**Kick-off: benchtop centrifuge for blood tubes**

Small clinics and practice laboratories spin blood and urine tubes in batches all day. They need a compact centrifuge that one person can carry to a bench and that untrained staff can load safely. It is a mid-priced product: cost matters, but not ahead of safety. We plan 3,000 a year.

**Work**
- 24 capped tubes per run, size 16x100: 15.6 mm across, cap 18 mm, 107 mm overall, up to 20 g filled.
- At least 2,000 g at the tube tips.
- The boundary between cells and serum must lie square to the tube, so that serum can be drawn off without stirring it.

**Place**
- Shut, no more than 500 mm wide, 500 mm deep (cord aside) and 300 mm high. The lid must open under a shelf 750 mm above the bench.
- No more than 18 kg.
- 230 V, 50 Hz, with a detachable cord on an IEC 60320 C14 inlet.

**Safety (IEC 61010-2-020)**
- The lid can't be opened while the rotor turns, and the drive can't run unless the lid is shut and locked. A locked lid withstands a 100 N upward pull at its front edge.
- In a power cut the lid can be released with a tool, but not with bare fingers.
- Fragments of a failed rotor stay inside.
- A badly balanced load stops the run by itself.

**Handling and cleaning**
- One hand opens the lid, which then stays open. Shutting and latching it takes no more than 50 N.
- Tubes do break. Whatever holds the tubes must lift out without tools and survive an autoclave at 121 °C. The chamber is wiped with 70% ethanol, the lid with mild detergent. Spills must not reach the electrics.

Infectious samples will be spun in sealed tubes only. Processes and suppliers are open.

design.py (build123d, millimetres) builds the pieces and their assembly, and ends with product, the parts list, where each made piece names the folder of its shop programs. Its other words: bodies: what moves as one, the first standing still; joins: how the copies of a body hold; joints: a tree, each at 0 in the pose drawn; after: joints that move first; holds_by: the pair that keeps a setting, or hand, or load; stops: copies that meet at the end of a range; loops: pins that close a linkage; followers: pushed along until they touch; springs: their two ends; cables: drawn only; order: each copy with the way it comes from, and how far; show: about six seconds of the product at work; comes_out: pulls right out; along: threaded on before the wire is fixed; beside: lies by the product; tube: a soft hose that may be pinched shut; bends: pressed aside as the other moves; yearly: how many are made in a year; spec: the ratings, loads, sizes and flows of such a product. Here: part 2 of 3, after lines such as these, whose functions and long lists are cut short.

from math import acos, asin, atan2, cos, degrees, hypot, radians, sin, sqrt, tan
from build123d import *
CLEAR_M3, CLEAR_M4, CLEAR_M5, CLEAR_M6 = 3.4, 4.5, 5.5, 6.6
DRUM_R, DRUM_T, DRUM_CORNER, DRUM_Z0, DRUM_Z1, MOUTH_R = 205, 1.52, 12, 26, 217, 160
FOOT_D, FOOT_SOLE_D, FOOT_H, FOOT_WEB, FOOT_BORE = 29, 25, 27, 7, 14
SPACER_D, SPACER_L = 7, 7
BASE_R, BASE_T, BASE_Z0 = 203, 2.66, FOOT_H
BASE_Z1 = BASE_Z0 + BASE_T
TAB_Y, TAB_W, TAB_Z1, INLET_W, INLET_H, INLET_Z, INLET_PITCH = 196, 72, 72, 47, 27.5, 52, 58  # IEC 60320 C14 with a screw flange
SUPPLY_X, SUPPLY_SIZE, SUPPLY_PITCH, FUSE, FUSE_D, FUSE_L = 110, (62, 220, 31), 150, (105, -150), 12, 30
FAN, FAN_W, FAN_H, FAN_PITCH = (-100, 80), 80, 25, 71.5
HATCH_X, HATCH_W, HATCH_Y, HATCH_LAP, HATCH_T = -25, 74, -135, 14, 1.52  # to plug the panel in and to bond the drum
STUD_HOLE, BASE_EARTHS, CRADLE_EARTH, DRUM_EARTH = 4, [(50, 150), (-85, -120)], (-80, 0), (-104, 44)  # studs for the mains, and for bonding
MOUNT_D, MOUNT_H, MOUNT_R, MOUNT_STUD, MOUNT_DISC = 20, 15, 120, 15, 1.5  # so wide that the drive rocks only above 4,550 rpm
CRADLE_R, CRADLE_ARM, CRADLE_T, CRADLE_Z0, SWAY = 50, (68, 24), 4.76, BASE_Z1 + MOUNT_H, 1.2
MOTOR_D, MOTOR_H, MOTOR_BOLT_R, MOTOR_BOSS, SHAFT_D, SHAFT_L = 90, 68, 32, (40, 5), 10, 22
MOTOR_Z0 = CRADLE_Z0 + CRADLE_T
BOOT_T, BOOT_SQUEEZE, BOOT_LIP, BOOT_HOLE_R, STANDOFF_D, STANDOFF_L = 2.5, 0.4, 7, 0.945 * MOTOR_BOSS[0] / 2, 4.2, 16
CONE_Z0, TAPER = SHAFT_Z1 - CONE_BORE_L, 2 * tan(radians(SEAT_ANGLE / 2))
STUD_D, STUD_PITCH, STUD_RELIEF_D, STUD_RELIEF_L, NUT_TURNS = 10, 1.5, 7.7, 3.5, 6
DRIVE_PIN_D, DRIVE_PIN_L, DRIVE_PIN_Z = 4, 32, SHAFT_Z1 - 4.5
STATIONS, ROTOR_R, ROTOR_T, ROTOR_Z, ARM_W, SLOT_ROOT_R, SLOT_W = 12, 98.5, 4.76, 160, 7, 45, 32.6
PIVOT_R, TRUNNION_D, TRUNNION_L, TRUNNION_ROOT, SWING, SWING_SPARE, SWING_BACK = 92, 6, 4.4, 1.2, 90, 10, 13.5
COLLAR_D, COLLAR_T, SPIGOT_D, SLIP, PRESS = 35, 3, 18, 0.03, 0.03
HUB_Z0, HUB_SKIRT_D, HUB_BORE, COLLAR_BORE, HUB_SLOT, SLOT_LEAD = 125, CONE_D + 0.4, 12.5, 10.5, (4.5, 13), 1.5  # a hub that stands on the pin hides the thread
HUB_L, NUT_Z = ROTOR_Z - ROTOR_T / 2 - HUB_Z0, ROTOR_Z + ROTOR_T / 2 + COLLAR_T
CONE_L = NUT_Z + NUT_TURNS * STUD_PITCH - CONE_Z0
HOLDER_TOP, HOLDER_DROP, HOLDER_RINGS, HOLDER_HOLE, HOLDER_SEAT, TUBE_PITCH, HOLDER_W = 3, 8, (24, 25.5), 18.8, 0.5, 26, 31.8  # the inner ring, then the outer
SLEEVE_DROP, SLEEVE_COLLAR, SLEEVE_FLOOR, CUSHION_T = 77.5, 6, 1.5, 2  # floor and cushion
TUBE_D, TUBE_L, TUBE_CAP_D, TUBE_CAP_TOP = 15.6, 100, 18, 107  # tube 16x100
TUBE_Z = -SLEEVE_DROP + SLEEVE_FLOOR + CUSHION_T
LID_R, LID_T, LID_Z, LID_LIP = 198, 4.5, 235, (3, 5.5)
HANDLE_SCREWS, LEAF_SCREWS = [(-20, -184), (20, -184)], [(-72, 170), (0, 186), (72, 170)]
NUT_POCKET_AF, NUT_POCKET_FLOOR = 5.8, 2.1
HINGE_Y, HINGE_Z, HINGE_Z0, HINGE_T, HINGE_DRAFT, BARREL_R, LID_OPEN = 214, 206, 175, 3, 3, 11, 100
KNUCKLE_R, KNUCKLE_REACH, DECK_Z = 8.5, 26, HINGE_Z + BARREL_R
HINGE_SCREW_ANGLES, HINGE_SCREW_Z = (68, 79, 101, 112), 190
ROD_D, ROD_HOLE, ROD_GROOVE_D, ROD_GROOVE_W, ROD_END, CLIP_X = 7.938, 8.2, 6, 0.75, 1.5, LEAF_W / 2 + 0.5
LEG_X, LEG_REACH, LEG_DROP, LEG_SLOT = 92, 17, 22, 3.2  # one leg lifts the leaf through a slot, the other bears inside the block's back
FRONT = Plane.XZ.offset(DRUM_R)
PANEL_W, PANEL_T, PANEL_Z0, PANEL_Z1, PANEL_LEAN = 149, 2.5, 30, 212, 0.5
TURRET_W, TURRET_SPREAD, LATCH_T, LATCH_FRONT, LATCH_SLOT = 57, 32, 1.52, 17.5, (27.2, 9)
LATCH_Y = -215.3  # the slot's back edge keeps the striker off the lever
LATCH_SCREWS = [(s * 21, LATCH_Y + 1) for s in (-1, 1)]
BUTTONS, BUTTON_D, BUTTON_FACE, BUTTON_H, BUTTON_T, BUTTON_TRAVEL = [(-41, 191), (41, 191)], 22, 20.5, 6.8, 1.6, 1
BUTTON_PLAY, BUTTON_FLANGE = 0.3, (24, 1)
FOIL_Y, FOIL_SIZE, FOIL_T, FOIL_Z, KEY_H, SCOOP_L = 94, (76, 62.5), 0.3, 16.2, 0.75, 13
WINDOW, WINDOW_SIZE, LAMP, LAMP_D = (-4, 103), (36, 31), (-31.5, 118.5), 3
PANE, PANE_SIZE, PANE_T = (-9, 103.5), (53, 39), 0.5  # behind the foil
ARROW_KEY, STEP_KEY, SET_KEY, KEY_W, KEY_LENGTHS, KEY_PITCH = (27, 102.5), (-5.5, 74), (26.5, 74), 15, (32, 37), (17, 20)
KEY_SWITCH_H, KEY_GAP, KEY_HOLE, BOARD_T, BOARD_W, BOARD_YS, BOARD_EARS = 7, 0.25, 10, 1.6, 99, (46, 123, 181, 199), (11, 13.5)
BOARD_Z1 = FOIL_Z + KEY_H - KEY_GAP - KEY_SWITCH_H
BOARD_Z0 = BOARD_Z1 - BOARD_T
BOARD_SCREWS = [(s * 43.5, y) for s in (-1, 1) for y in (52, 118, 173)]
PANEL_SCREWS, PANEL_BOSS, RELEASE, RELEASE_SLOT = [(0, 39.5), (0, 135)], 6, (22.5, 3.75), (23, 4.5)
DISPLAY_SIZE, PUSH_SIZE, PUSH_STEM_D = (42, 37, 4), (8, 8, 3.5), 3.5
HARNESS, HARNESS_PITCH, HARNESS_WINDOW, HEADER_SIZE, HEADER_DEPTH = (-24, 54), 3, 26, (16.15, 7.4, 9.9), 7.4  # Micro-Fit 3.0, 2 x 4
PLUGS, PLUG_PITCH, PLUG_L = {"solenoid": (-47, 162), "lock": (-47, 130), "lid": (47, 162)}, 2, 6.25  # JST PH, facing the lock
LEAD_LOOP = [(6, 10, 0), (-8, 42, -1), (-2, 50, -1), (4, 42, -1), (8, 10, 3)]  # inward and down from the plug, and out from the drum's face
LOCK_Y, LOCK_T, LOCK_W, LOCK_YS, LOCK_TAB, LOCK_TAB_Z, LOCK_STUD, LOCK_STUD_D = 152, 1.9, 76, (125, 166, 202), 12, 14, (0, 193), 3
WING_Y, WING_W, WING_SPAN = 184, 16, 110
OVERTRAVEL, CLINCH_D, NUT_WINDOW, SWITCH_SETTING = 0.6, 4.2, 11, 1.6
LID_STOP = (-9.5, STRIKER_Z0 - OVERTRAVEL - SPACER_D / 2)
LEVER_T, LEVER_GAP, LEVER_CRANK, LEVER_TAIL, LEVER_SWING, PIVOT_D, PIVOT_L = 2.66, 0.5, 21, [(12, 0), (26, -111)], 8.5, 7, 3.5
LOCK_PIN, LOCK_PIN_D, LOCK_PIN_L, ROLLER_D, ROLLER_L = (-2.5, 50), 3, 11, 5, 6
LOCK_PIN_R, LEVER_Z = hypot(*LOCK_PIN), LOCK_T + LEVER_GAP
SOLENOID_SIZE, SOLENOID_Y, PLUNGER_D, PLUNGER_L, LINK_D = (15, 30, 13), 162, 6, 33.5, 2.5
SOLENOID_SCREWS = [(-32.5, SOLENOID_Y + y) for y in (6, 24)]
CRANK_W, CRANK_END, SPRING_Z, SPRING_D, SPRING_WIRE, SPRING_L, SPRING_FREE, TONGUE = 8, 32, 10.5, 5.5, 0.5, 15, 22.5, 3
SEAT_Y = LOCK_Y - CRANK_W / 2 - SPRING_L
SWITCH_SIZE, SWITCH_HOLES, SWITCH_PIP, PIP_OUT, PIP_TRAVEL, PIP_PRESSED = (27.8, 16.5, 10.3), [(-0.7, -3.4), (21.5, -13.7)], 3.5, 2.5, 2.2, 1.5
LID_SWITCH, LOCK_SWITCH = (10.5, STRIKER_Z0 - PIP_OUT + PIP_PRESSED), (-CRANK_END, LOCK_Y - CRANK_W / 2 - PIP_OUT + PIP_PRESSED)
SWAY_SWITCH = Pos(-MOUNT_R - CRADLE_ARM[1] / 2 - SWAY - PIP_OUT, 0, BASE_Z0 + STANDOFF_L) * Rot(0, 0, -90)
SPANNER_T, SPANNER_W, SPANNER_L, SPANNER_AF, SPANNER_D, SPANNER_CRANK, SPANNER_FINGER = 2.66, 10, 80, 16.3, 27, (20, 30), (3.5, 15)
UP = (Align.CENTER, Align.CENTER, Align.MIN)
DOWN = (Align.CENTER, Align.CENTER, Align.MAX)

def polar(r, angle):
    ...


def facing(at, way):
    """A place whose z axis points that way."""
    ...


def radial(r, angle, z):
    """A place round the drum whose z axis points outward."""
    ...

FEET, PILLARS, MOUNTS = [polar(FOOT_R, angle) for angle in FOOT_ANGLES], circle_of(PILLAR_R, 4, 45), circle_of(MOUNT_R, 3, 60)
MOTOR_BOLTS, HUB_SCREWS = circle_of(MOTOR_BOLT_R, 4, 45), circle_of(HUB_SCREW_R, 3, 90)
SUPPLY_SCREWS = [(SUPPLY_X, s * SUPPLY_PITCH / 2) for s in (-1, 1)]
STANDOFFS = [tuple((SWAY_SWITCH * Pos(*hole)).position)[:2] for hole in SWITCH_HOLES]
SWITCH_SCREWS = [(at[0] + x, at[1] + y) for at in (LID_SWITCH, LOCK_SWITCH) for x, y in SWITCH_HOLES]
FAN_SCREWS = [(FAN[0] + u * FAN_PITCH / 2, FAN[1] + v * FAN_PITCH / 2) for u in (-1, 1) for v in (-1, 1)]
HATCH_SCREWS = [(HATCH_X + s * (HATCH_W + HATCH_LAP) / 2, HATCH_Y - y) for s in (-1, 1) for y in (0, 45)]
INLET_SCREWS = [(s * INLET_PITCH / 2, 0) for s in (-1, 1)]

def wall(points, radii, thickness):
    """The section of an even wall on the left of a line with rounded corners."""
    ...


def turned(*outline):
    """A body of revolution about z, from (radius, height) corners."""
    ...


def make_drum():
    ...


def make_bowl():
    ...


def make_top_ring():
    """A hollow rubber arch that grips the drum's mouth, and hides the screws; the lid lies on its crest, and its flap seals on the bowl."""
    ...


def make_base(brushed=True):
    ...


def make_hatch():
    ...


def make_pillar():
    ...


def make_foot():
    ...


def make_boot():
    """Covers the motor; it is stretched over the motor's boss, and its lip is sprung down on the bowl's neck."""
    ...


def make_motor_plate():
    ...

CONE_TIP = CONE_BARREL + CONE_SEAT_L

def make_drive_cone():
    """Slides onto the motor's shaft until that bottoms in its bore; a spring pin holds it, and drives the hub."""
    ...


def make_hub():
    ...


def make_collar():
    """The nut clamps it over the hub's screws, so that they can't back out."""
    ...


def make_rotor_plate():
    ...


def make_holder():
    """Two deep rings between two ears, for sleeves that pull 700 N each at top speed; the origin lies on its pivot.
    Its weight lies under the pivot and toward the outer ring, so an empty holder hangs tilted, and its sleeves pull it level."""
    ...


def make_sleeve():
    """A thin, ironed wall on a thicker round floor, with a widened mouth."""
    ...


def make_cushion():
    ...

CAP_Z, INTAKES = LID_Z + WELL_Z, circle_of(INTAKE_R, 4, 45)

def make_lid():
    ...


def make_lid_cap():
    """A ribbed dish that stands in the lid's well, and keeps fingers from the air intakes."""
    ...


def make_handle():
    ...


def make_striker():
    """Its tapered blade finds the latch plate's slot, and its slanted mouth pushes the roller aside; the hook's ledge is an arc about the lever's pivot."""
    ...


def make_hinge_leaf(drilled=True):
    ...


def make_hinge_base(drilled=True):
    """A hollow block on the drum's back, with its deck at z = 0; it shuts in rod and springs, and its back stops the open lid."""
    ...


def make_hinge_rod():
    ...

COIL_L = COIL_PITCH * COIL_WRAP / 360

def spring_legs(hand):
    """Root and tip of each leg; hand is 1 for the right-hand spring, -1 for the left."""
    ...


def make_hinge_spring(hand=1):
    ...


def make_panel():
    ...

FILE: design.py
def key_outlines():
    with BuildSketch(mode=Mode.PRIVATE) as keys:
        for at, length, angle in zip((ARROW_KEY, STEP_KEY), KEY_LENGTHS, (90, 0)):
            a, b, c = length / 2 + 1, length / 2 - KEY_W / 2 + 1, KEY_W / 2
            with Locations(at):
                Polygon((a, 0), (b, c), (-b, c), (-a, 0), (-b, -c), (b, -c), rotation=angle, align=None)
        fillet(keys.vertices(), 2.5)
        with Locations(SET_KEY):
            Circle(KEY_W / 2)
    return keys.sketch


def make_keypad():
    """An embossed foil over five switches."""
    with BuildPart() as foil:
        with BuildSketch(), Locations((0, FOIL_Y)):
            RectangleRounded(*FOIL_SIZE, 1)
        extrude(amount=FOIL_T)
        extrude(Pos(0, 0, FOIL_T) * key_outlines(), amount=KEY_H, taper=45)
        extrude(key_outlines(), amount=KEY_H, taper=45, mode=Mode.SUBTRACT)
        with BuildSketch():
            with Locations(WINDOW):
                RectangleRounded(*WINDOW_SIZE, 1)
            with Locations(LAMP):
                Circle(LAMP_D / 2)
        extrude(amount=FOIL_T, mode=Mode.SUBTRACT)
    return foil.part


def make_pane():
    """Shuts the foil's window and the lamp's hole; the foil's adhesive seals it all round."""
    with BuildPart() as pane:
        with BuildSketch():
            RectangleRounded(*PANE_SIZE, 1)
        extrude(amount=PANE_T)
    return pane.part


def make_button():
    """A cap with its face at z = 0, pressed onto the switch's stem; its flange keeps it behind the panel."""
    grip = (PUSH_STEM_D - 0.04) / 2
    with BuildPart() as button:
        with BuildSketch(Plane.XZ):
            add(wall([(BUTTON_D / 2, -BUTTON_H + 0.1), (BUTTON_D / 2 - 0.1, 0), (0, 0)], [2], BUTTON_T))
            Polygon((1, -1), (1, -BUTTON_T), (grip, -BUTTON_T), (grip, -BUTTON_H + 1), (2.9, -BUTTON_H + 1), (3, -1), align=None)  # socket
            with Locations((BUTTON_FLANGE[0] / 2, -BUTTON_H)):
                Rectangle(2.4, BUTTON_FLANGE[1], align=(Align.MAX, Align.MIN))
        revolve(axis=Axis.Z)
    return button.part


def make_board():
    (y0, y1, y2, y3), (wide, narrow) = BOARD_YS, (BOARD_W / 2 - ear for ear in BOARD_EARS)
    notch = [(wide, y1), (wide, y2 - 3), (narrow, y2 + 3), (narrow, y3)]
    with BuildPart() as board:
        with BuildSketch() as outline:
            with Locations((0, y0)):
                Rectangle(BOARD_W, y3 - y0, align=(Align.CENTER, Align.MIN))
            Polygon(*notch, *((-x, y) for x, y in notch[::-1]), align=None, mode=Mode.SUBTRACT)  # room for the lock
            fillet(outline.vertices(), 2)
            with Locations(*BOARD_SCREWS):
                Circle(2.7 / 2, mode=Mode.SUBTRACT)
        extrude(amount=BOARD_T)
    return board.part


def make_latch_plate():
    spread, front = tan(radians(TURRET_SPREAD)), -DRUM_R - LATCH_FRONT
    with BuildPart() as plate:
        with BuildSketch() as outline:
            with Locations((0, front)):
                Trapezoid(TURRET_W + 2 * 30 * spread, 30, 90 - TURRET_SPREAD, rotation=180, align=(Align.CENTER, Align.MAX))
            fillet(outline.vertices().group_by(Axis.Y)[0], 6)
            Circle(DRUM_R - 2, mode=Mode.SUBTRACT)
            with Locations((0, LATCH_Y)):
                RectangleRounded(*LATCH_SLOT, 1, mode=Mode.SUBTRACT)
            with Locations(*LATCH_SCREWS):
                Circle(CLEAR_M3 / 2, mode=Mode.SUBTRACT)
        extrude(amount=LATCH_T)
    return plate.part


def make_lock_frame():
    """Screwed to the drum along its middle; its two wings stand on the drum, so that it can't rock."""
    start = 90 + degrees(asin(-LOCK_PIN[0] / LOCK_PIN_R))
    bend_y, slack, (y0, y1, y2) = PANEL_Z1 - 2 * LOCK_T, degrees(0.3 / LOCK_PIN_R), LOCK_YS
    wing, seat = WING_SPAN / 2, CRANK_END + LOCK_T / 2
    edge = seat - 3 * LOCK_T
    with BuildPart() as frame:
        with BuildSketch(Plane.XZ.offset(-WING_Y)):
            add(wall([(wing, sqrt(DRUM_R**2 - (wing - LOCK_T)**2) - DRUM_R), (wing, LOCK_T), (LOCK_W / 2, LOCK_T)], [2 * LOCK_T], LOCK_T))
        extrude(amount=WING_W / 2, both=True)
        mirror(about=Plane.YZ)
        with BuildSketch() as outline:
            Polygon((-LOCK_W / 2, y0), (edge, y0), (edge, y1), (LOCK_W / 2, y1), (LOCK_W / 2, y2), (-LOCK_W / 2, y2), align=None)
            fillet(outline.vertices().filter_by(lambda v: v.X < 0 or v.Y > y0), 3)
            with Locations((0, y1)):
                Rectangle(2 * LATCH_SCREWS[1][0] + LOCK_TAB, bend_y - y1, align=(Align.CENTER, Align.MIN))
            with Locations((0, LOCK_Y)):  # the ends of this slot stop the lock pin
                SlotArc(Edge.make_circle(LOCK_PIN_R, start_angle=start - LEVER_SWING + slack, end_angle=start - slack), LOCK_PIN_D + 0.6, mode=Mode.SUBTRACT)
                Circle(5.1 / 2, mode=Mode.SUBTRACT)
            for spots, d in (([LOCK_STUD], LOCK_STUD_D), (SOLENOID_SCREWS, CLINCH_D), ([LID_STOP], 4.1), (PANEL_SCREWS[1:], PANEL_BOSS + 2)):
                with Locations(*spots):
                    Circle(d / 2, mode=Mode.SUBTRACT)
            with Locations(*SWITCH_SCREWS):  # the switches are set with the lid on its stop and the lever at home
                SlotCenterToCenter(SWITCH_SETTING, 3.2, rotation=90, mode=Mode.SUBTRACT)
        extrude(amount=LOCK_T)
        with BuildSketch(Plane.XZ.offset(-y0)):  # the spring's seat, and its tongue
            add(wall([(edge, 0), (seat, 0), (seat, LOCK_TAB_Z)], [2 * LOCK_T], LOCK_T))
        extrude(amount=y0 - SEAT_Y)
        with Locations((CRANK_END, SEAT_Y, SPRING_Z)):
            Box(LOCK_T, 2 * TONGUE, TONGUE)
        for x, y in LATCH_SCREWS:
            with BuildSketch(Plane.YZ.offset(x)):
                add(wall([(bend_y, 0), (PANEL_Z1, 0), (PANEL_Z1, LOCK_TAB_Z)], [2 * LOCK_T], LOCK_T))
            extrude(amount=LOCK_TAB / 2, both=True)
            with Locations(facing((x, PANEL_Z1, -y - DRUM_R), (0, 1, 0))):
                Hole(CLINCH_D / 2, LOCK_T)
    return frame.part


def make_lock_lever():
    """Carries the roller above its pivot, a crank whose bent ends meet the lock switch and the spring, and a tail for the key."""
    end = CRANK_END + LEVER_T / 2
    with BuildPart() as lever:
        with BuildSketch(Plane.XZ):
            add(wall([(0, 0), (end, 0), (end, LOCK_TAB_Z - LEVER_Z)], [2 * LEVER_T], LEVER_T))
        extrude(amount=CRANK_W / 2, both=True)
        mirror(about=Plane.YZ)
        with Locations((CRANK_END, -CRANK_W / 2, SPRING_Z - LEVER_Z)):  # the spring's tongue
            Box(LEVER_T, 2 * TONGUE, TONGUE)
        with BuildSketch():
            for line in ([(0, 0), LOCK_PIN], LEVER_TAIL):
                SlotArc(Edge.make_line(*line), 6)
            Circle(PIVOT_D / 2 + 4)
            with Locations(LOCK_PIN):
                Circle(5)
        extrude(amount=LEVER_T)
        with BuildSketch():
            Circle((PIVOT_D + 0.1) / 2)
            with Locations(LOCK_PIN):
                Circle((LOCK_PIN_D - PRESS) / 2)
            with Locations((-LEVER_CRANK, 0)):
                SlotOverall(LINK_D + 0.8, LINK_D + 0.2)
        extrude(amount=LEVER_T, mode=Mode.SUBTRACT)
    return lever.part


def make_lock_spring():
    with BuildPart() as spring:
        Cylinder(SPRING_D / 2, SPRING_L, align=UP)
        Hole(SPRING_D / 2 - SPRING_WIRE)
    return spring.part


def make_key():
    """A cranked ring spanner for the rotor's nut; in a power cut the finger at its other end releases the lid."""
    reach, angle = SPANNER_CRANK
    head = Plane(Rot(0, -angle, 0) * Pos(reach, 0))
    with BuildPart() as key:
        with BuildSketch(Plane.XZ):
            add(wall([(-SPANNER_L, 0), (0, 0), polar(reach, angle)], [2 * SPANNER_T], SPANNER_T))
        extrude(amount=SPANNER_W / 2, both=True)
        with BuildSketch(), Locations((-SPANNER_L, 0)):
            RectangleRounded(SPANNER_FINGER[0], SPANNER_W / 2 + SPANNER_FINGER[1], 1, align=Align.MIN)
        extrude(amount=SPANNER_T)
        with BuildSketch(head):
            Circle(SPANNER_D / 2)
        extrude(amount=SPANNER_T)
        with BuildSketch(head):
            RegularPolygon(SPANNER_AF / 2, 6, major_radius=False)
        extrude(amount=SPANNER_T, mode=Mode.SUBTRACT)
    return key.part


# Bought units, their outsides only

def make_motor():
    with BuildPart() as motor:
        Cylinder(MOTOR_D / 2, MOTOR_H, align=UP)
        fillet(motor.edges().sort_by(Axis.Z)[-1], 4)
        with Locations((0, -MOTOR_D / 2, 8)):  # terminal box
            Box(24, 10, 12)
        with Locations((0, 0, MOTOR_H)):
            Cylinder(MOTOR_BOSS[0] / 2, MOTOR_BOSS[1], align=UP)
            Hole(SHAFT_D / 2 + 0.02, MOTOR_H - 10)
        with Locations(*MOTOR_BOLTS):
            Cylinder(5 / 2, 10, align=UP, mode=Mode.SUBTRACT)
    return motor.part


def make_motor_shaft():
    with BuildPart() as shaft:
        with Locations((0, 0, MOTOR_H + SHAFT_L)):
            Cylinder(SHAFT_D / 2, MOTOR_H + SHAFT_L - 10, align=DOWN)
        with Locations(facing((0, 0, DRIVE_PIN_Z - MOTOR_Z0), (1, 0, 0))):  # ordered with this cross hole
            Hole(DRIVE_PIN_D / 2)
    return shaft.part


def make_mount(height):
    """A rubber mount is drawn in two: the rubber on its lower stud, and the upper stud's disc, which sways."""
    with BuildPart() as mount:
        Cylinder(MOUNT_D / 2, height, align=UP)
        Cylinder(6 / 2, MOUNT_STUD, align=DOWN)
    return mount.part


def make_supply():
    w, l, h = SUPPLY_SIZE
    with BuildPart() as supply:
        Box(w, l, h, align=UP)
        with Locations((0, 0, h)), GridLocations(0, l, 1, 2):  # steps for the covered terminals
            Box(w - 10, 24, h, mode=Mode.SUBTRACT)
        with GridLocations(0, SUPPLY_PITCH, 1, 2):
            Cylinder(3 / 2, 7, align=UP, mode=Mode.SUBTRACT)
    return supply.part


def make_inlet():
    with BuildPart() as inlet:
        Box(INLET_PITCH + 10, INLET_H + 3, 2, align=UP)
        with Locations(*INLET_SCREWS):
            Hole(CLEAR_M3 / 2)
        Box(INLET_W - 0.2, INLET_H - 0.2, 22, align=DOWN)
        with Locations((-15, 0, 2)):  # rocker
            Box(10, 18, 3, align=UP)
        with Locations((8, -10, 2)):  # fuse drawer
            Box(24, 6, 0.6, align=UP)
        with Locations((8, 3, 2)):
            Box(24.2, 16.2, 17, align=DOWN, mode=Mode.SUBTRACT)
        with Locations((0, 0, -22)), GridLocations(14, 0, 3, 1):
            Box(0.8, 6.3, 8, align=DOWN)
    return inlet.part


def make_cord_socket():
    with BuildPart() as socket:
        Box(24.25, 16.25, 17, align=DOWN)
        with BuildSketch():
            RectangleRounded(26, 18, 3)
        extrude(amount=30, taper=6)
        Cone(6, 4, 50, align=UP)
    return socket.part


def make_cord_plug():
    with BuildPart() as plug:
        Cylinder(18, 26, align=UP)
        fillet(plug.edges().sort_by(Axis.Z)[0], 5)
        with Locations((0, 0, 26)), GridLocations(0, 19, 1, 2):
            Cylinder(2.4, 19, align=UP)
        with Locations(facing((0, 0, 7), (1, 0, 0))):
            Cone(7, 4, 45, align=UP)
    return plug.part


def make_fan():
    with BuildPart() as fan:
        with BuildSketch():
            RectangleRounded(FAN_W, FAN_W, 4)
            Circle(FAN_W / 2 - 2, mode=Mode.SUBTRACT)
            with GridLocations(FAN_PITCH, FAN_PITCH, 2, 2):
                Circle(4.3 / 2, mode=Mode.SUBTRACT)
        extrude(amount=FAN_H)
        with Locations((0, 0, FAN_H)):  # its motor, on four struts
            Cylinder(16, FAN_H - 2, align=DOWN)
            for angle in (0, 90):
                Box(FAN_W - 1, 4, 3, rotation=(0, 0, angle), align=DOWN)
    return fan.part


def make_fuse_holder():
    """Its flange lies under the base, z = 0, with the slotted fuse carrier flush in it."""
    with BuildPart() as holder:
        add(turned((0, -2), (7.5, -2), (7.5, 0), (FUSE_D / 2, 0), (FUSE_D / 2, 10), (5, 10), (5, FUSE_L), (0, FUSE_L)))
        with Locations((0, 0, -2)):
            Box(7, 1.2, 1.5, align=UP, mode=Mode.SUBTRACT)
        with Locations((0, 0, FUSE_L)), GridLocations(6, 0, 2, 1):
            Box(0.5, 4.8, 6, align=UP)
    return holder.part


def make_header():
    w, h, l = HEADER_SIZE
    with BuildPart() as header:
        Box(w, h, l, align=UP)
        with Locations((0, 0, l)):
            Box(4 * HARNESS_PITCH + 0.2, 2 * HARNESS_PITCH + 0.2, HEADER_DEPTH, align=DOWN, mode=Mode.SUBTRACT)
        with BuildSketch(Plane.YZ), Locations((h / 2, l - 3.5)):  # barb
            Polygon((0, 0), (0.8, 0), (0, 2.5), align=None)
        extrude(amount=1.5, both=True)
    return header.part


def make_harness_plug():
    _, h, l = HEADER_SIZE
    with BuildPart() as plug:
        with Locations((0, 0, l)):
            Box(4 * HARNESS_PITCH, 2 * HARNESS_PITCH, HEADER_DEPTH - 0.1, align=DOWN)
            Box(4 * HARNESS_PITCH + 1, h, HEADER_DEPTH, align=UP)
        with BuildSketch(Plane.YZ), Locations((h / 2, l - 3.6)):  # latch
            Polygon((0.2, 0), (0.2, -1), (1.9, -1.5), (1.9, 11), (0, 11), (0, 9), (0.9, 9), (0.9, 0), align=None)
        extrude(amount=2, both=True)
    return plug.part


def make_solenoid():
    w, l, h = SOLENOID_SIZE
    with BuildPart() as solenoid:
        with Locations((-LEVER_CRANK, SOLENOID_Y)):
            Box(w, l, h, align=(Align.CENTER, Align.MIN, Align.MIN))
            Box(w, l, 1, align=(Align.MAX, Align.MIN, Align.MIN))
        with Locations(facing((-LEVER_CRANK, SOLENOID_Y, h / 2), (0, -1, 0))):
            Hole(PLUNGER_D / 2 + 0.05, l - 6)
        with Locations(*SOLENOID_SCREWS):
            Hole(CLEAR_M3 / 2)
    return solenoid.part


def make_plunger():
    """Along z from its cross pin, which reaches back into the lever's crank."""
    with BuildPart() as plunger:
        with Locations((0, 0, -3)):
            Cylinder(PLUNGER_D / 2, PLUNGER_L, align=UP)
        with Locations(Rot(-90, 0, 0)):
            Cylinder(LINK_D / 2, SOLENOID_SIZE[2] / 2 - LEVER_GAP, align=UP)
    return plunger.part


def make_microswitch():
    """The origin lies at the foot of its pip, on the face that it is screwed down by."""
    l, h, t = SWITCH_SIZE
    with BuildPart() as switch:
        with Locations((-SWITCH_PIP, 0)):
            Box(l, h, t, align=(Align.MIN, Align.MAX, Align.MIN))
        with Locations((3, -h, t / 2), (15, -h, t / 2)):
            Box(0.5, 12, 4.8)
        with Locations(*SWITCH_HOLES):
            Hole(3.2 / 2)
        with Locations((0, 0, t / 2)):
            Box(3.1, 2 * PIP_TRAVEL + 0.7, 4.1, mode=Mode.SUBTRACT)
    return switch.part


def make_pip():
    with BuildPart() as pip:
        with Locations((0, PIP_OUT, SWITCH_SIZE[2] / 2)):
            Box(3, PIP_OUT + 0.3, 4, align=(Align.CENTER, Align.MAX, Align.CENTER))
        with Locations(Vector(SWITCH_HOLES[0]) + (0, PIP_TRAVEL)):  # clears the mounting screw when pressed home
            Cylinder(CLEAR_M3 / 2, SWITCH_SIZE[2], align=UP, mode=Mode.SUBTRACT)
    return pip.part


def make_push_switch():
    with BuildPart() as switch:
        Box(*PUSH_SIZE, align=UP)
        with Locations((0, 0, PUSH_SIZE[2])):
            Hole(PUSH_STEM_D / 2 + 0.03, PUSH_SIZE[2] - 0.5)
    return switch.part


def make_display():
    with BuildPart() as display:
        Box(*DISPLAY_SIZE, align=UP)
        Box(WINDOW_SIZE[0] - 0.5, WINDOW_SIZE[1] - 0.5, FOIL_Z - PANE_T - 0.3 - BOARD_Z1, align=UP)
        fillet(display.edges().filter_by(Axis.Z), 1)
    return display.part


def make_tube():
    with BuildPart() as tube:
        with BuildSketch(Plane.XZ):
            add(wall([(0, 0), (TUBE_D / 2, 0), (TUBE_D / 2, TUBE_L)], [TUBE_D / 2], 1))
            with Locations((0, TUBE_CAP_TOP)):
                Rectangle(TUBE_CAP_D / 2, 12, align=(Align.MIN, Align.MAX))
        revolve(axis=Axis.Z)
    return tube.part


def pan_screw(d, length, head, high):
    with BuildPart() as screw:
        Cylinder(head / 2, high, align=UP)
        fillet(screw.edges().sort_by(Axis.Z)[-1], high * 0.55)
        Cylinder(d / 2, length, align=DOWN)
        with Locations((0, 0, high)):
            for angle in (0, 90):
                Box(head / 2, d / 5, high, rotation=(0, 0, angle), mode=Mode.SUBTRACT)
    return screw.part


def nut(d, flats, high, dome=0):
    with BuildPart() as body:
        with BuildSketch():
            RegularPolygon(flats / 2, 6, major_radius=False)
        extrude(amount=high)
        if dome:
            Cylinder(0.475 * flats, dome, align=UP)
            fillet(body.edges().sort_by(Axis.Z)[-1], 0.47 * flats)
        Cylinder(d / 2, 0.6 * dome or high, align=UP, mode=Mode.SUBTRACT)
    return body.part


def lock_nut(d, flats, high, insert):
    return nut(d, flats, high) + Pos(0, 0, high) * ring(d, 0.94 * flats, insert)


def cap_screw(d, length, head, key):
    with BuildPart() as screw:
        Cylinder(head / 2, d, align=UP)
        Cylinder(d / 2, length, align=DOWN)
        with BuildSketch(Plane.XY.offset(d)):
            RegularPolygon(key / 2, 6, major_radius=False)
        extrude(amount=-0.55 * d, mode=Mode.SUBTRACT)
    return screw.part


def ring(bore, outside, high):
    return turned((bore / 2, 0), (outside / 2, 0), (outside / 2, high), (bore / 2, high))


def pin(d, length):
    return turned((0, 0), (d / 2, 0), (d / 2, length), (0, length))


STATION = [Pos(0, 0, ROTOR_Z) * Rot(0, 0, k * 360 / STATIONS - 90) * Pos(PIVOT_R, 0, 0) for k in range(STATIONS)]
PLACES = [station * Pos(s * TUBE_PITCH / 2, 0, 0) for station in STATION for s in (1, -1)]
LOADED = [0, 1, STATIONS, STATIONS + 1]
FLIP, AT_FRONT, AT_LID = Rot(180, 0, 0), FRONT.location, Pos(0, 0, LID_Z)
AT_INLET = Plane((0, TAB_Y, INLET_Z), x_dir=(-1, 0, 0), z_dir=(0, 1, 0)).location
AT_EARTHS = [  # each on the face that its terminal lies on, with the sheet's thickness
    *((Pos(x, y, BASE_Z1), BASE_T) for x, y in BASE_EARTHS), (Pos(*CRADLE_EARTH, MOTOR_Z0), CRADLE_T), (radial(DRUM_R - DRUM_T - 0.04, *DRUM_EARTH) * FLIP, DRUM_T + 0.04)]
AT_PLUG = Pos(-170, 255, 18) * Rot(90, 0, 0)
AT_COILS = {hand: Pos(hand * (LEG_X - COIL_L / 2), HINGE_Y, HINGE_Z) * Plane.YZ.location for hand in (1, -1)}
PLUNGER = Vector(-LEVER_CRANK, -DRUM_R - LOCK_T - SOLENOID_SIZE[2] / 2, LOCK_Y)
SPRING_SEAT = FRONT.from_local_coords((CRANK_END, SEAT_Y, SPRING_Z))
AT_ROLLER = AT_FRONT * Pos(LOCK_PIN[0], LOCK_Y + LOCK_PIN[1], LEVER_Z + LEVER_T + 0.1)
AT_HARNESS = AT_FRONT * Pos(*HARNESS, BOARD_Z0) * Rot(0, 180, 0)

if __name__ == "__main__":
    foot, pillar, mount, holder, sleeve, cushion = make_foot(), make_pillar(), make_mount(MOUNT_H - MOUNT_DISC), make_holder(), make_sleeve(), make_cushion()
    button, tube, switch, pip, push_switch = make_button(), make_tube(), make_microswitch(), make_pip(), make_push_switch()
    m3x5, m3x8, m3x10, m3x16 = (pan_screw(3, length, 5.6, 2.4) for length in (5, 8, 10, 16))
    m4x10, m4x12, m5x12 = pan_screw(4, 10, 8, 3.1), pan_screw(4, 12, 8, 3.1), pan_screw(5, 12, 9.5, 3.7)
    st22, st29, st48 = pan_screw(2.2, 6.5, 4.2, 1.8), pan_screw(2.9, 9.5, 5.5, 2.4), pan_screw(4.8, 9.5, 9.1, 4)
    m3_nut, m4_nut, m4_lock_nut, m6_lock_nut, m4_washer = nut(3, 5.5, 2.4), nut(4, 7, 3.2), lock_nut(4, 7, 3.2, 1.8), lock_nut(6, 10, 5.2, 1.8), ring(4.3, 9, 0.8)
    m4x16, spacer = cap_screw(4, 16, 7, 3), ring(4.2, SPACER_D, SPACER_L)
    clinch_nut = turned((1.5, -0.9), (CLINCH_D / 2, -0.9), (CLINCH_D / 2, 0), (3.15, 0), (3.15, 1.5), (1.5, 1.5))
    hub_screw = turned((0, 0), (3.36, 0), (1.5, -1.86), (1.5, -10), (0, -10))
    pivot = turned((0, -12), (2.5, -12), (2.5, 0), (PIVOT_D / 2, 0), (PIVOT_D / 2, PIVOT_L), (5.5, PIVOT_L), (5.5, PIVOT_L + 3.5), (0, PIVOT_L + 3.5))
    lock_pin = turned((0, -LOCK_PIN_L), (LOCK_PIN_D / 2, -LOCK_PIN_L), (LOCK_PIN_D / 2, 0), (ROLLER_D / 2, 0), (ROLLER_D / 2, 1), (0, 1))
    clip, standoff, stem = ring(ROD_GROOVE_D, 12, 0.7), ring(3, STANDOFF_D, STANDOFF_L), pin(PUSH_STEM_D, BUTTON_FACE - BUTTON_T - BOARD_Z1 - 0.5 - BUTTON_TRAVEL)
    lid_screws = [*HANDLE_SCREWS, *LEAF_SCREWS]
    assembly = Compound(children=[
        Location() * make_drum(),  # Drum-1
        Location() * make_bowl(),  # Bowl-1
        Location() * make_top_ring(),  # Top ring-1
        Location() * make_boot(),  # Boot-1
        Pos(0, 0, BASE_Z0) * make_base(),  # Base-1
        *[Pos(x, y, BASE_Z1) * pillar for x, y in PILLARS],  # Pillar
        *[Pos(x, y, BASE_Z0) * FLIP * m4x10 for x, y in PILLARS],  # Housing screw
        *[Pos(x, y, DRUM_Z1) * m4x10 for x, y in PILLARS],  # Housing screw
        *[Pos(x, y) * foot for x, y in FEET],  # Foot
        *[Pos(x, y, FOOT_H - FOOT_WEB) * FLIP * m4_washer for x, y in FEET],  # Washer M4
        *[Pos(x, y, FOOT_H - SPACER_L) * spacer for x, y in FEET],  # Spacer
        *[Pos(x, y, FOOT_H - FOOT_WEB - 0.8) * FLIP * m4x16 for x, y in FEET],  # Cap screw
        *[Pos(x, y, BASE_Z1) * m4_lock_nut for x, y in FEET],  # Lock nut M4
        Pos(SUPPLY_X, 0, BASE_Z1) * make_supply(),  # Power supply-1
        *[Pos(x, y, BASE_Z0) * FLIP * m3x8 for x, y in SUPPLY_SCREWS],  # Screw M3x8
        Pos(*FUSE, BASE_Z0) * make_fuse_holder(),  # Fuse holder-1
        Pos(*FUSE, BASE_Z1) * nut(FUSE_D, 15, 3),  # Fuse holder nut-1
        Pos(*FAN, BASE_Z1) * make_fan(),  # Fan-1
        *[Pos(x, y, BASE_Z0) * FLIP * st48 for x, y in FAN_SCREWS],  # Fan screw
        AT_INLET * make_inlet(),  # Mains inlet-1
        *[AT_INLET * Pos(x, y, 2) * m3x8 for x, y in INLET_SCREWS],  # Screw M3x8
        AT_INLET * Pos(8, 3, 2) * make_cord_socket(),  # Cord socket-1
        AT_PLUG * make_cord_plug(),  # Cord plug-1
        *[at * Pos(0, 0, -t) * pin(STUD_HOLE, 10) for at, t in AT_EARTHS],  # Earth stud
        *[at * ring(4.3, 8, 0.8) for at, _ in AT_EARTHS],  # Earth terminal
        *[at * Pos(0, 0, 0.8) * ring(4.3, 8, 0.5) for at, _ in AT_EARTHS],  # Toothed washer
        *[at * Pos(0, 0, 1.3) * m4_nut for at, _ in AT_EARTHS],  # Nut M4
        *[Pos(x, y, BASE_Z0) * standoff for x, y in STANDOFFS],  # Standoff
        SWAY_SWITCH * switch,  # Microswitch-1
        SWAY_SWITCH * pip,  # Microswitch pip-1
        *[SWAY_SWITCH * Pos(x, y, SWITCH_SIZE[2]) * m3x16 for x, y in SWITCH_HOLES],  # Screw M3x16
        *[Pos(x, y, BASE_Z1) * mount for x, y in MOUNTS],  # Rubber mount
        *[Pos(x, y, CRADLE_Z0) * FLIP * make_mount(MOUNT_DISC) for x, y in MOUNTS],  # Rubber mount top
        *[Pos(x, y, BASE_Z0) * FLIP * m6_lock_nut for x, y in MOUNTS],  # Lock nut M6
        *[Pos(x, y, MOTOR_Z0) * m6_lock_nut for x, y in MOUNTS],  # Lock nut M6
        Pos(0, 0, CRADLE_Z0) * make_motor_plate(),  # Motor plate-1
        *[Pos(x, y, CRADLE_Z0) * FLIP * ring(5.3, 10, 0.6) for x, y in MOTOR_BOLTS],  # Motor washer
        *[Pos(x, y, CRADLE_Z0 - 0.6) * FLIP * m5x12 for x, y in MOTOR_BOLTS],  # Motor screw
        Pos(0, 0, MOTOR_Z0) * make_motor(),  # Motor-1
        Pos(0, 0, MOTOR_Z0) * make_motor_shaft(),  # Motor shaft-1
        Pos(0, 0, CONE_Z0) * make_drive_cone(),  # Drive cone-1
        facing((-DRIVE_PIN_L / 2, 0, DRIVE_PIN_Z), (1, 0, 0)) * ring(0.6 * DRIVE_PIN_D, DRIVE_PIN_D, DRIVE_PIN_L),  # Drive pin-1
        Pos(0, 0, HUB_Z0) * make_hub(),  # Hub-1
        Pos(0, 0, ROTOR_Z) * make_rotor_plate(),  # Rotor plate-1
        *[Pos(x, y, ROTOR_Z + ROTOR_T / 2 - 0.04) * hub_screw for x, y in HUB_SCREWS],  # Hub screw
        Pos(0, 0, ROTOR_Z + ROTOR_T / 2) * make_collar(),  # Collar-1
        Pos(0, 0, NUT_Z) * nut(STUD_D, 16, 8, dome=20),  # Rotor nut-1
        *[station * holder for station in STATION],  # Holder
        *[place * sleeve for place in PLACES],  # Sleeve
        *[place * Pos(0, 0, TUBE_Z - CUSHION_T) * cushion for place in PLACES],  # Cushion
        *[PLACES[k] * Pos(0, 0, TUBE_Z) * tube for k in LOADED],  # Tube
        AT_LID * make_lid(),  # Lid-1
        Pos(0, 0, CAP_Z) * make_lid_cap(),  # Lid cap-1
        Pos(0, 0, CAP_Z - LID_T) * FLIP * pan_screw(2.2, 9.5, 4.2, 1.8),  # Lid cap screw-1
        AT_LID * make_striker(),  # Striker-1
        AT_LID * make_handle(),  # Handle-1
        AT_LID * make_hinge_leaf(),  # Hinge leaf-1
        *[AT_LID * Pos(x, y, -LID_T) * FLIP * ring(3.2, 9, 0.8) for x, y in lid_screws],  # Lid washer
        *[AT_LID * Pos(x, y, -LID_T - 0.8) * FLIP * m3x10 for x, y in lid_screws],  # Screw M3x10
        *[AT_LID * Pos(x, y, NUT_POCKET_FLOOR) * m3_nut for x, y in lid_screws],  # Nut M3

        Pos(0, 0, DECK_Z) * make_hinge_base(),  # Hinge base-1
        *[radial(DRUM_R - DRUM_T, angle, HINGE_SCREW_Z) * FLIP * m4x12 for angle in HINGE_SCREW_ANGLES],  # Hinge screw
        *[radial(DRUM_R + 1.06 * HINGE_T, angle, HINGE_SCREW_Z) * m4_washer for angle in HINGE_SCREW_ANGLES],  # Washer M4
        *[radial(DRUM_R + 1.06 * HINGE_T + 0.8, angle, HINGE_SCREW_Z) * m4_lock_nut for angle in HINGE_SCREW_ANGLES],  # Lock nut M4
        facing((0, HINGE_Y, HINGE_Z), (1, 0, 0)) * make_hinge_rod(),  # Hinge rod-1
        *[facing((s * CLIP_X, HINGE_Y, HINGE_Z), (s, 0, 0)) * clip for s in (-1, 1)],  # Circlip
        AT_COILS[1] * make_hinge_spring(1),  # Hinge spring-1
        AT_COILS[-1] * make_hinge_spring(-1),  # Left hinge spring-1
        AT_FRONT * make_panel(),  # Front panel-1
        *[AT_FRONT * Pos(x, y, -DRUM_T) * FLIP * st29 for x, y in PANEL_SCREWS],  # Tapping screw
        AT_FRONT * Pos(0, 0, FOIL_Z) * make_keypad(),  # Keypad-1
        AT_FRONT * Pos(*PANE, FOIL_Z - PANE_T) * make_pane(),  # Pane-1
        AT_FRONT * Pos(0, 0, BOARD_Z0) * make_board(),  # Control board-1
        AT_HARNESS * make_header(),  # Board header-1
        AT_HARNESS * make_harness_plug(),  # Harness plug-1
        AT_FRONT * Pos(*WINDOW, BOARD_Z1) * make_display(),  # Display-1
        *[AT_FRONT * Pos(x, y, BOARD_Z0) * FLIP * st22 for x, y in BOARD_SCREWS],  # Board screw
        *[AT_FRONT * Pos(x, y, BOARD_Z1) * push_switch for x, y in BUTTONS],  # Push switch
        *[AT_FRONT * Pos(x, y, BUTTON_FACE - BUTTON_T) * FLIP * stem for x, y in BUTTONS],  # Push switch stem
        AT_FRONT * Pos(*BUTTONS[0], BUTTON_FACE) * button,  # Open button-1
        AT_FRONT * Pos(*BUTTONS[1], BUTTON_FACE) * button,  # Start button-1
        Pos(0, 0, PANEL_Z1) * make_latch_plate(),  # Latch plate-1
        *[Pos(x, y, PANEL_Z1 + LATCH_T) * m3x5 for x, y in LATCH_SCREWS],  # Screw M3x5
        AT_FRONT * make_lock_frame(),  # Lock frame-1
        *[Pos(x, y, PANEL_Z1 - LOCK_T) * FLIP * clinch_nut for x, y in LATCH_SCREWS],  # Clinch nut
        *[AT_FRONT * Pos(x, y) * FLIP * clinch_nut for x, y in SOLENOID_SCREWS],  # Clinch nut
        AT_FRONT * Pos(*LOCK_STUD, LOCK_T) * FLIP * pin(LOCK_STUD_D, 8),  # Lock stud-1
        AT_FRONT * Pos(*LOCK_STUD, -DRUM_T) * FLIP * m3_nut,  # Nut M3
        AT_FRONT * Pos(*LID_STOP, LOCK_T) * spacer,  # Spacer
        AT_FRONT * Pos(*LID_STOP, LOCK_T + SPACER_L) * m4x16,  # Cap screw
        AT_FRONT * Pos(*LID_STOP) * FLIP * m4_lock_nut,  # Lock nut M4
        AT_FRONT * Pos(0, LOCK_Y, LOCK_T) * ring(PIVOT_D + 0.1, 13, LEVER_GAP),  # Lever washer-1
        AT_FRONT * Pos(0, LOCK_Y, LEVER_Z) * make_lock_lever(),  # Lock lever-1
        AT_ROLLER * ring(LOCK_PIN_D + 0.05, ROLLER_D, ROLLER_L),  # Lock roller-1
        AT_ROLLER * Pos(0, 0, ROLLER_L + 0.1) * lock_pin,  # Lock pin-1
        AT_FRONT * Pos(0, LOCK_Y, LOCK_T) * pivot,  # Lever pivot-1
        AT_FRONT * Pos(0, LOCK_Y, -DRUM_T) * FLIP * lock_nut(5, 8, 4.7, 1.5),  # Lock nut M5-1
        AT_FRONT * Pos(0, 0, LOCK_T) * make_solenoid(),  # Solenoid-1
        *[AT_FRONT * Pos(x, y, LOCK_T + 1) * m3x5 for x, y in SOLENOID_SCREWS],  # Screw M3x5
        Pos(PLUNGER) * make_plunger(),  # Solenoid plunger-1
        Pos(SPRING_SEAT) * make_lock_spring(),  # Lock spring-1
        AT_FRONT * Pos(*LID_SWITCH, LOCK_T) * switch,  # Microswitch-2
        AT_FRONT * Pos(LID_SWITCH[0], LID_SWITCH[1] - PIP_PRESSED, LOCK_T) * pip,  # Microswitch pip-2
        AT_FRONT * Pos(*LOCK_SWITCH, LOCK_T) * switch,  # Microswitch-3
        AT_FRONT * Pos(LOCK_SWITCH[0], LOCK_SWITCH[1] - PIP_PRESSED, LOCK_T) * pip,  # Microswitch pip-3
        *[AT_FRONT * Pos(x, y, LOCK_T + SWITCH_SIZE[2]) * m3x16 for x, y in SWITCH_SCREWS],  # Screw M3x16
        *[AT_FRONT * Pos(x, y) * FLIP * m3_nut for x, y in SWITCH_SCREWS],  # Nut M3
        Pos(0, 0, BASE_Z0 - HATCH_T) * make_hatch(),  # Hatch-1
        *[Pos(x, y, BASE_Z0 - HATCH_T) * FLIP * m3x5 for x, y in HATCH_SCREWS],  # Screw M3x5
        Pos(-10, HINGE_Y) * make_key(),  # Key-1
    ])


# Finishes, bodies and joints

STEEL, BRIGHT, RUBBER, BLACK = "zinc steel", "stainless steel", "black rubber", "#1c1d20 plastic"
MADE = {  # material, finish
    "Drum": ("steel DC01", "white paint"), "Bowl": ("stainless steel 304", "polished stainless steel"), "Top ring": ("rubber EPDM", RUBBER),
    "Boot": ("rubber EPDM", RUBBER), "Base": ("galvanised steel DX51D", STEEL), "Pillar": ("free-cutting steel 11SMnPb30", STEEL), "Foot": ("rubber EPDM", RUBBER),
    "Motor plate": ("mild steel S235", STEEL), "Drive cone": ("stainless steel 303", BRIGHT), "Hub": ("aluminium 6061-T6", "aluminium"),
    "Rotor plate": ("stainless steel 420", BRIGHT), "Collar": ("stainless steel 303", BRIGHT), "Holder": ("stainless steel 420", BRIGHT),
    "Sleeve": ("stainless steel 316", "polished stainless steel"), "Cushion": ("rubber EPDM", RUBBER),
    "Lid": ("PC", "#38187a clear"), "Lid cap": ("ABS", BLACK), "Handle": ("PA6-GF30", BLACK), "Striker": ("stainless steel 304", BRIGHT),
    "Hinge leaf": ("PA6-GF30", BLACK), "Hinge base": ("PA6-GF30", BLACK), "Hinge rod": ("stainless steel 303", BRIGHT),
    "Hinge spring": ("spring steel", "blackened steel"), "Left hinge spring": ("spring steel", "blackened steel"),
    "Front panel": ("ABS V0", "white plastic"), "Keypad": ("PET", "#14508c plastic"), "Control board": ("FR4", "green plastic"),
    "Open button": ("ABS", "#14346e plastic"), "Start button": ("ABS", "#d23c46 plastic"), "Latch plate": ("stainless steel 304", BRIGHT),
    "Lock frame": ("steel DC01", STEEL), "Lock lever": ("stainless steel 304", BRIGHT), "Lock spring": ("stainless steel 304", BRIGHT),
    "Hatch": ("galvanised steel DX51D", STEEL), "Pane": ("PET", "clear"), "Key": ("stainless steel 304", BRIGHT)}
STANDARD = {  # the M3 screws and the housing screws carry a locking patch
    "Housing screw": "ISO7045 M4x10", "Hinge screw": "ISO7045 M4x12", "Cap screw": "ISO4762 M4x16", "Motor screw": "ISO7045 M5x12", "Hub screw": "ISO10642 M3x10",
    "Tapping screw": "TAPPING 2.9x9.5", "Board screw": "TAPPING 2.2x6.5", "Lid cap screw": "TAPPING 2.2x9.5", "Fan screw": "TAPPING 4.8x9.5",
    **{f"Screw M3x{length}": f"ISO7045 M3x{length}" for length in (5, 8, 10, 16)}, **{f"Nut M{d}": f"ISO4032 M{d}" for d in (3, 4)}, **{f"Lock nut M{d}": f"ISO10511 M{d}" for d in (4, 5, 6)},
    "Rotor nut": "DIN1587 M10", "Washer M4": "ISO7089 M4", "Circlip": "DIN6799 6", "Earth stud": "STUD M4x10", "Lock stud": "STUD M3x8",
    "Clinch nut": "CLINCH M3", "Standoff": "STANDOFF M3x16"}


def unit(name, finish, material, grams, *threads):
    listed = [{"male": male, "d": d, "pitch": pitch, "from": a, "to": b} for male, d, pitch, a, b in threads]
    return {"bought": name, "finish": finish, "material": material, "grams": grams, **({"threads": listed} if listed else {})}


MOTOR, SOLENOID = "brushless motor 24 V 180 W 3500 rpm with drive electronics, brake and tacho", "pull solenoid 24 V 24 W at 10% duty, 10 N at 4 mm"
MICROSWITCH, PUSH_SWITCH = "V3 microswitch 5 A, 1 N, trips at 1 of 2.2 mm", "push switch 8 x 8, 3 N, 1 mm travel"
MOUNT, MOUNT_THREAD = "rubber mount 20 x 15, 45 Shore A, 100 N/mm along its M6 studs", (True, 6, 1, [0, 0, 0], [0, 0, -MOUNT_STUD])
UNITS = {
    "Motor": unit(MOTOR, "black paint", "aluminium", 1800, *((False, 5, 0.8, [x, y, 0], [x, y, 10]) for x, y in MOTOR_BOLTS)),
    "Motor shaft": unit(MOTOR, "steel", "steel", 48),
    "Rubber mount": unit(MOUNT, RUBBER, "rubber NR", 11, MOUNT_THREAD), "Rubber mount top": unit(MOUNT, STEEL, "steel", 6, MOUNT_THREAD),
    "Power supply": unit("enclosed power supply 230 V to 24 V 350 W", "aluminium", "aluminium", 680, *((False, 3, 0.5, [0, y, 0], [0, y, 7]) for _, y in SUPPLY_SCREWS)),
    "Mains inlet": unit("IEC C14 inlet 250 V with switch and fuse 5 x 20 T2A, screw flange", BLACK, "PA6", 30),
    "Fuse holder": unit("flush panel fuse holder with fuse 5 x 20 T2A", BLACK, "PA6", 5, (True, FUSE_D, 1, [0, 0, 0], [0, 0, 10])),
    "Fuse holder nut": unit("panel nut M12 x 1", BLACK, "PA6", 0.3, (False, FUSE_D, 1, [0, 0, 0], [0, 0, 3])), "Fan": unit("fan 80 x 80 x 25, 24 V 2 W", BLACK, "PBT", 80),
    "Board header": unit("Micro-Fit 3.0 header, 2 x 4, upright", BLACK, "PA6", 1), "Harness plug": unit("Micro-Fit 3.0 plug with latch, 2 x 4", BLACK, "PA6", 1.5),
    "Cord socket": unit("mains cord's IEC C13 connector", BLACK, "PVC", 25), "Cord plug": unit("mains cord's earthed plug CEE 7/7", BLACK, "PVC", 45),
    "Earth terminal": unit("ring terminal M4", "tin", "copper", 0.25), "Toothed washer": unit("toothed lock washer M4", STEEL, "steel", 0.14),
    "Motor washer": unit("toothed lock washer M5", STEEL, "steel", 0.25), "Lid washer": unit("large washer M3, 9 x 0.8", BRIGHT, "stainless steel", 0.35), "Spacer": unit("spacer 4.2 x 7 x 7", STEEL, "steel", 1.35),
    "Microswitch": unit(MICROSWITCH, BLACK, "PBT", 6), "Microswitch pip": unit(MICROSWITCH, "red plastic", "PBT", 0.1),
    "Push switch": unit(PUSH_SWITCH, BLACK, "PBT", 0.4), "Push switch stem": unit(PUSH_SWITCH, "grey plastic", "PBT", 0.1),
    "Solenoid": unit(SOLENOID, STEEL, "steel", 26), "Solenoid plunger": unit(SOLENOID, "steel", "steel", 9),
    "Lever pivot": unit("shoulder screw 7 x 3.5, M5", BRIGHT, "stainless steel", 5.5, (True, 5, 0.8, [0, 0, 0], [0, 0, -12])), "Lever washer": unit("nylon shim washer 7 x 13 x 0.5", "white plastic", "PA6", 0.05),
    "Lock pin": unit("headed dowel pin 3 x 11", BRIGHT, "stainless steel", 0.8), "Lock roller": unit("oiled sintered bronze bush 3 x 5 x 6", "bronze", "sintered bronze", 0.5),
    "Drive pin": unit("spring pin ISO 8752 4 x 32", BRIGHT, "stainless steel", 2),
    "Display": unit("LCD module 128 x 128, 5 V 0.2 W", "#0c1418 plastic", "glass", 12),
    "Tube": {**unit("blood tube 16x100 with cap, filled", "clear", "PET", 20), "prop": True}}
PIECES = {name: {"folder": "button" if "button" in name else name.lower().replace(" ", "_"), "material": material, "finish": finish} for name, (material, finish) in MADE.items()}
PIECES["Keypad"]["flexible"] = True
PIECES["Drive cone"]["threads"] = [{"male": True, "d": STUD_D, "pitch": STUD_PITCH, "from": [0, 0, CONE_TIP + STUD_RELIEF_L], "to": [0, 0, CONE_L]}]


def copies(name, *numbers):
    """Copies first to last of a piece, or only that one."""
    return [f"{name}-{k}" for k in range(numbers[0], numbers[-1] + 1)]


def put(way, travel, *names, **more):
    return {"put": [copy for name in names for copy in ([name] if isinstance(name, str) else name)], "from": way, "travel": travel, **more}


def group(name, first, *steps):
    return {"group": name, "steps": [{"put": first}, *steps]}


def front(x, y, z):
    return list(FRONT.from_local_coords((x, y, z)))


ABOVE, BELOW, AHEAD, BEHIND, RIGHT, LEFT = [0, 0, 1], [0, 0, -1], [0, -1, 0], [0, 1, 0], [1, 0, 0], [-1, 0, 0]
INWARD = [*polar(-1, DRUM_EARTH[0]), 0]
HOLDERS = {f"holder {k + 1}": [f"Holder-{k + 1}", *copies("Sleeve", 2 * k + 1, 2 * k + 2), *copies("Cushion", 2 * k + 1, 2 * k + 2)] for k in range(STATIONS)}
HOLDERS["holder 1"] += ["Tube-2"]
HOLDERS[f"holder {STATIONS // 2 + 1}"] += copies("Tube", 3, 4)
SWINGS = [f"swing {k + 1}" for k in range(STATIONS)]
LID_PARTS = ["Lid-1", "Lid cap-1", "Lid cap screw-1", "Striker-1", "Handle-1", "Hinge leaf-1", *copies("Lid washer", 1, 5), *copies("Screw M3x10", 1, 5), *copies("Nut M3", 1, 5)]
HINGE_SPRINGS = {"Hinge spring-1": 1, "Left hinge spring-1": -1}
LEG_TIPS = {copy: [list((AT_COILS[hand] * Pos(tip)).position) for _, tip in spring_legs(hand)] for copy, hand in HINGE_SPRINGS.items()}


def wire(d, colour, *points):
    points = [Vector(*p) for p in points]
    ways = [(points[min(k + 1, len(points) - 1)] - points[max(k - 1, 0)]).normalized() for k in range(len(points))]
    return {"d": d, "finish": f"{colour} rubber", "through": [["frame", list(p), list(way)] for p, way in zip(points, ways)]}


def supply_terminal(x, end):
    """From the terminal upward and outward; end 1 is the mains side, -1 the 24 V side."""
    y, z = end * (SUPPLY_SIZE[1] / 2 - 6), BASE_Z1 + SUPPLY_SIZE[2] / 2
    return [(SUPPLY_X + x, y, z), (SUPPLY_X + x, y + end * 12, z + 5)]


def inlet_terminal(x):
    return [(x, TAB_Y - 30, INLET_Z), (x, TAB_Y - 42, INLET_Z)]


def to_plug(pin):
    """The last stretch of a wire of the harness; pins 1 to 4 are the lower row."""
    x, y = (1.5 - (pin - 1) % 4) * HARNESS_PITCH, ((pin - 1) // 4 - 0.5) * HARNESS_PITCH
    return [(AT_HARNESS * Pos(x, y, HEADER_SIZE[2] + HEADER_DEPTH + out)).position for out in (25, 0)]


def in_panel(name, pin, *start):
    """From a part of the lock to its plug on the board's back; a loop behind the board lets it be plugged in with the panel held off."""
    (x, y), inward = PLUGS[name], 1 if PLUGS[name][0] < 0 else -1
    loop = [(x + inward * across, y - down, out + 1.4 * pin) for across, down, out in LEAD_LOOP]
    return [front(*p) for p in (*start, *loop, *((x + inward * (PLUG_L + out), y + (pin - 0.5) * PLUG_PITCH, BOARD_Z0 - 2.5) for out in (3, 0)))]


def fuse_tag(side):
    return [(FUSE[0] + side * 3, FUSE[1] + y, BASE_Z0 + FUSE_L + 3) for y in (2.4, 12)]


def motor_terminal(x):
    return [(x, -MOTOR_D / 2 - 5, MOTOR_Z0 + 8), (x, -MOTOR_D / 2 - 35, MOTOR_Z0 + 6)]


def lug(k, side):
    """The rim of an earth terminal."""
    return (AT_EARTHS[k - 1][0] * Pos(4 * side, 0, 0.4)).position


def earthing(k, way):
    return [put(list(-Vector(way)), 15, f"Earth stud-{k}"), *(put(way, 15, f"{name}-{k}") for name in ("Earth terminal", "Toothed washer", "Nut M4"))]


SWITCH_TAGS = [(x, -SWITCH_SIZE[1] - 6, SWITCH_SIZE[2] / 2) for x in (3, 15)]
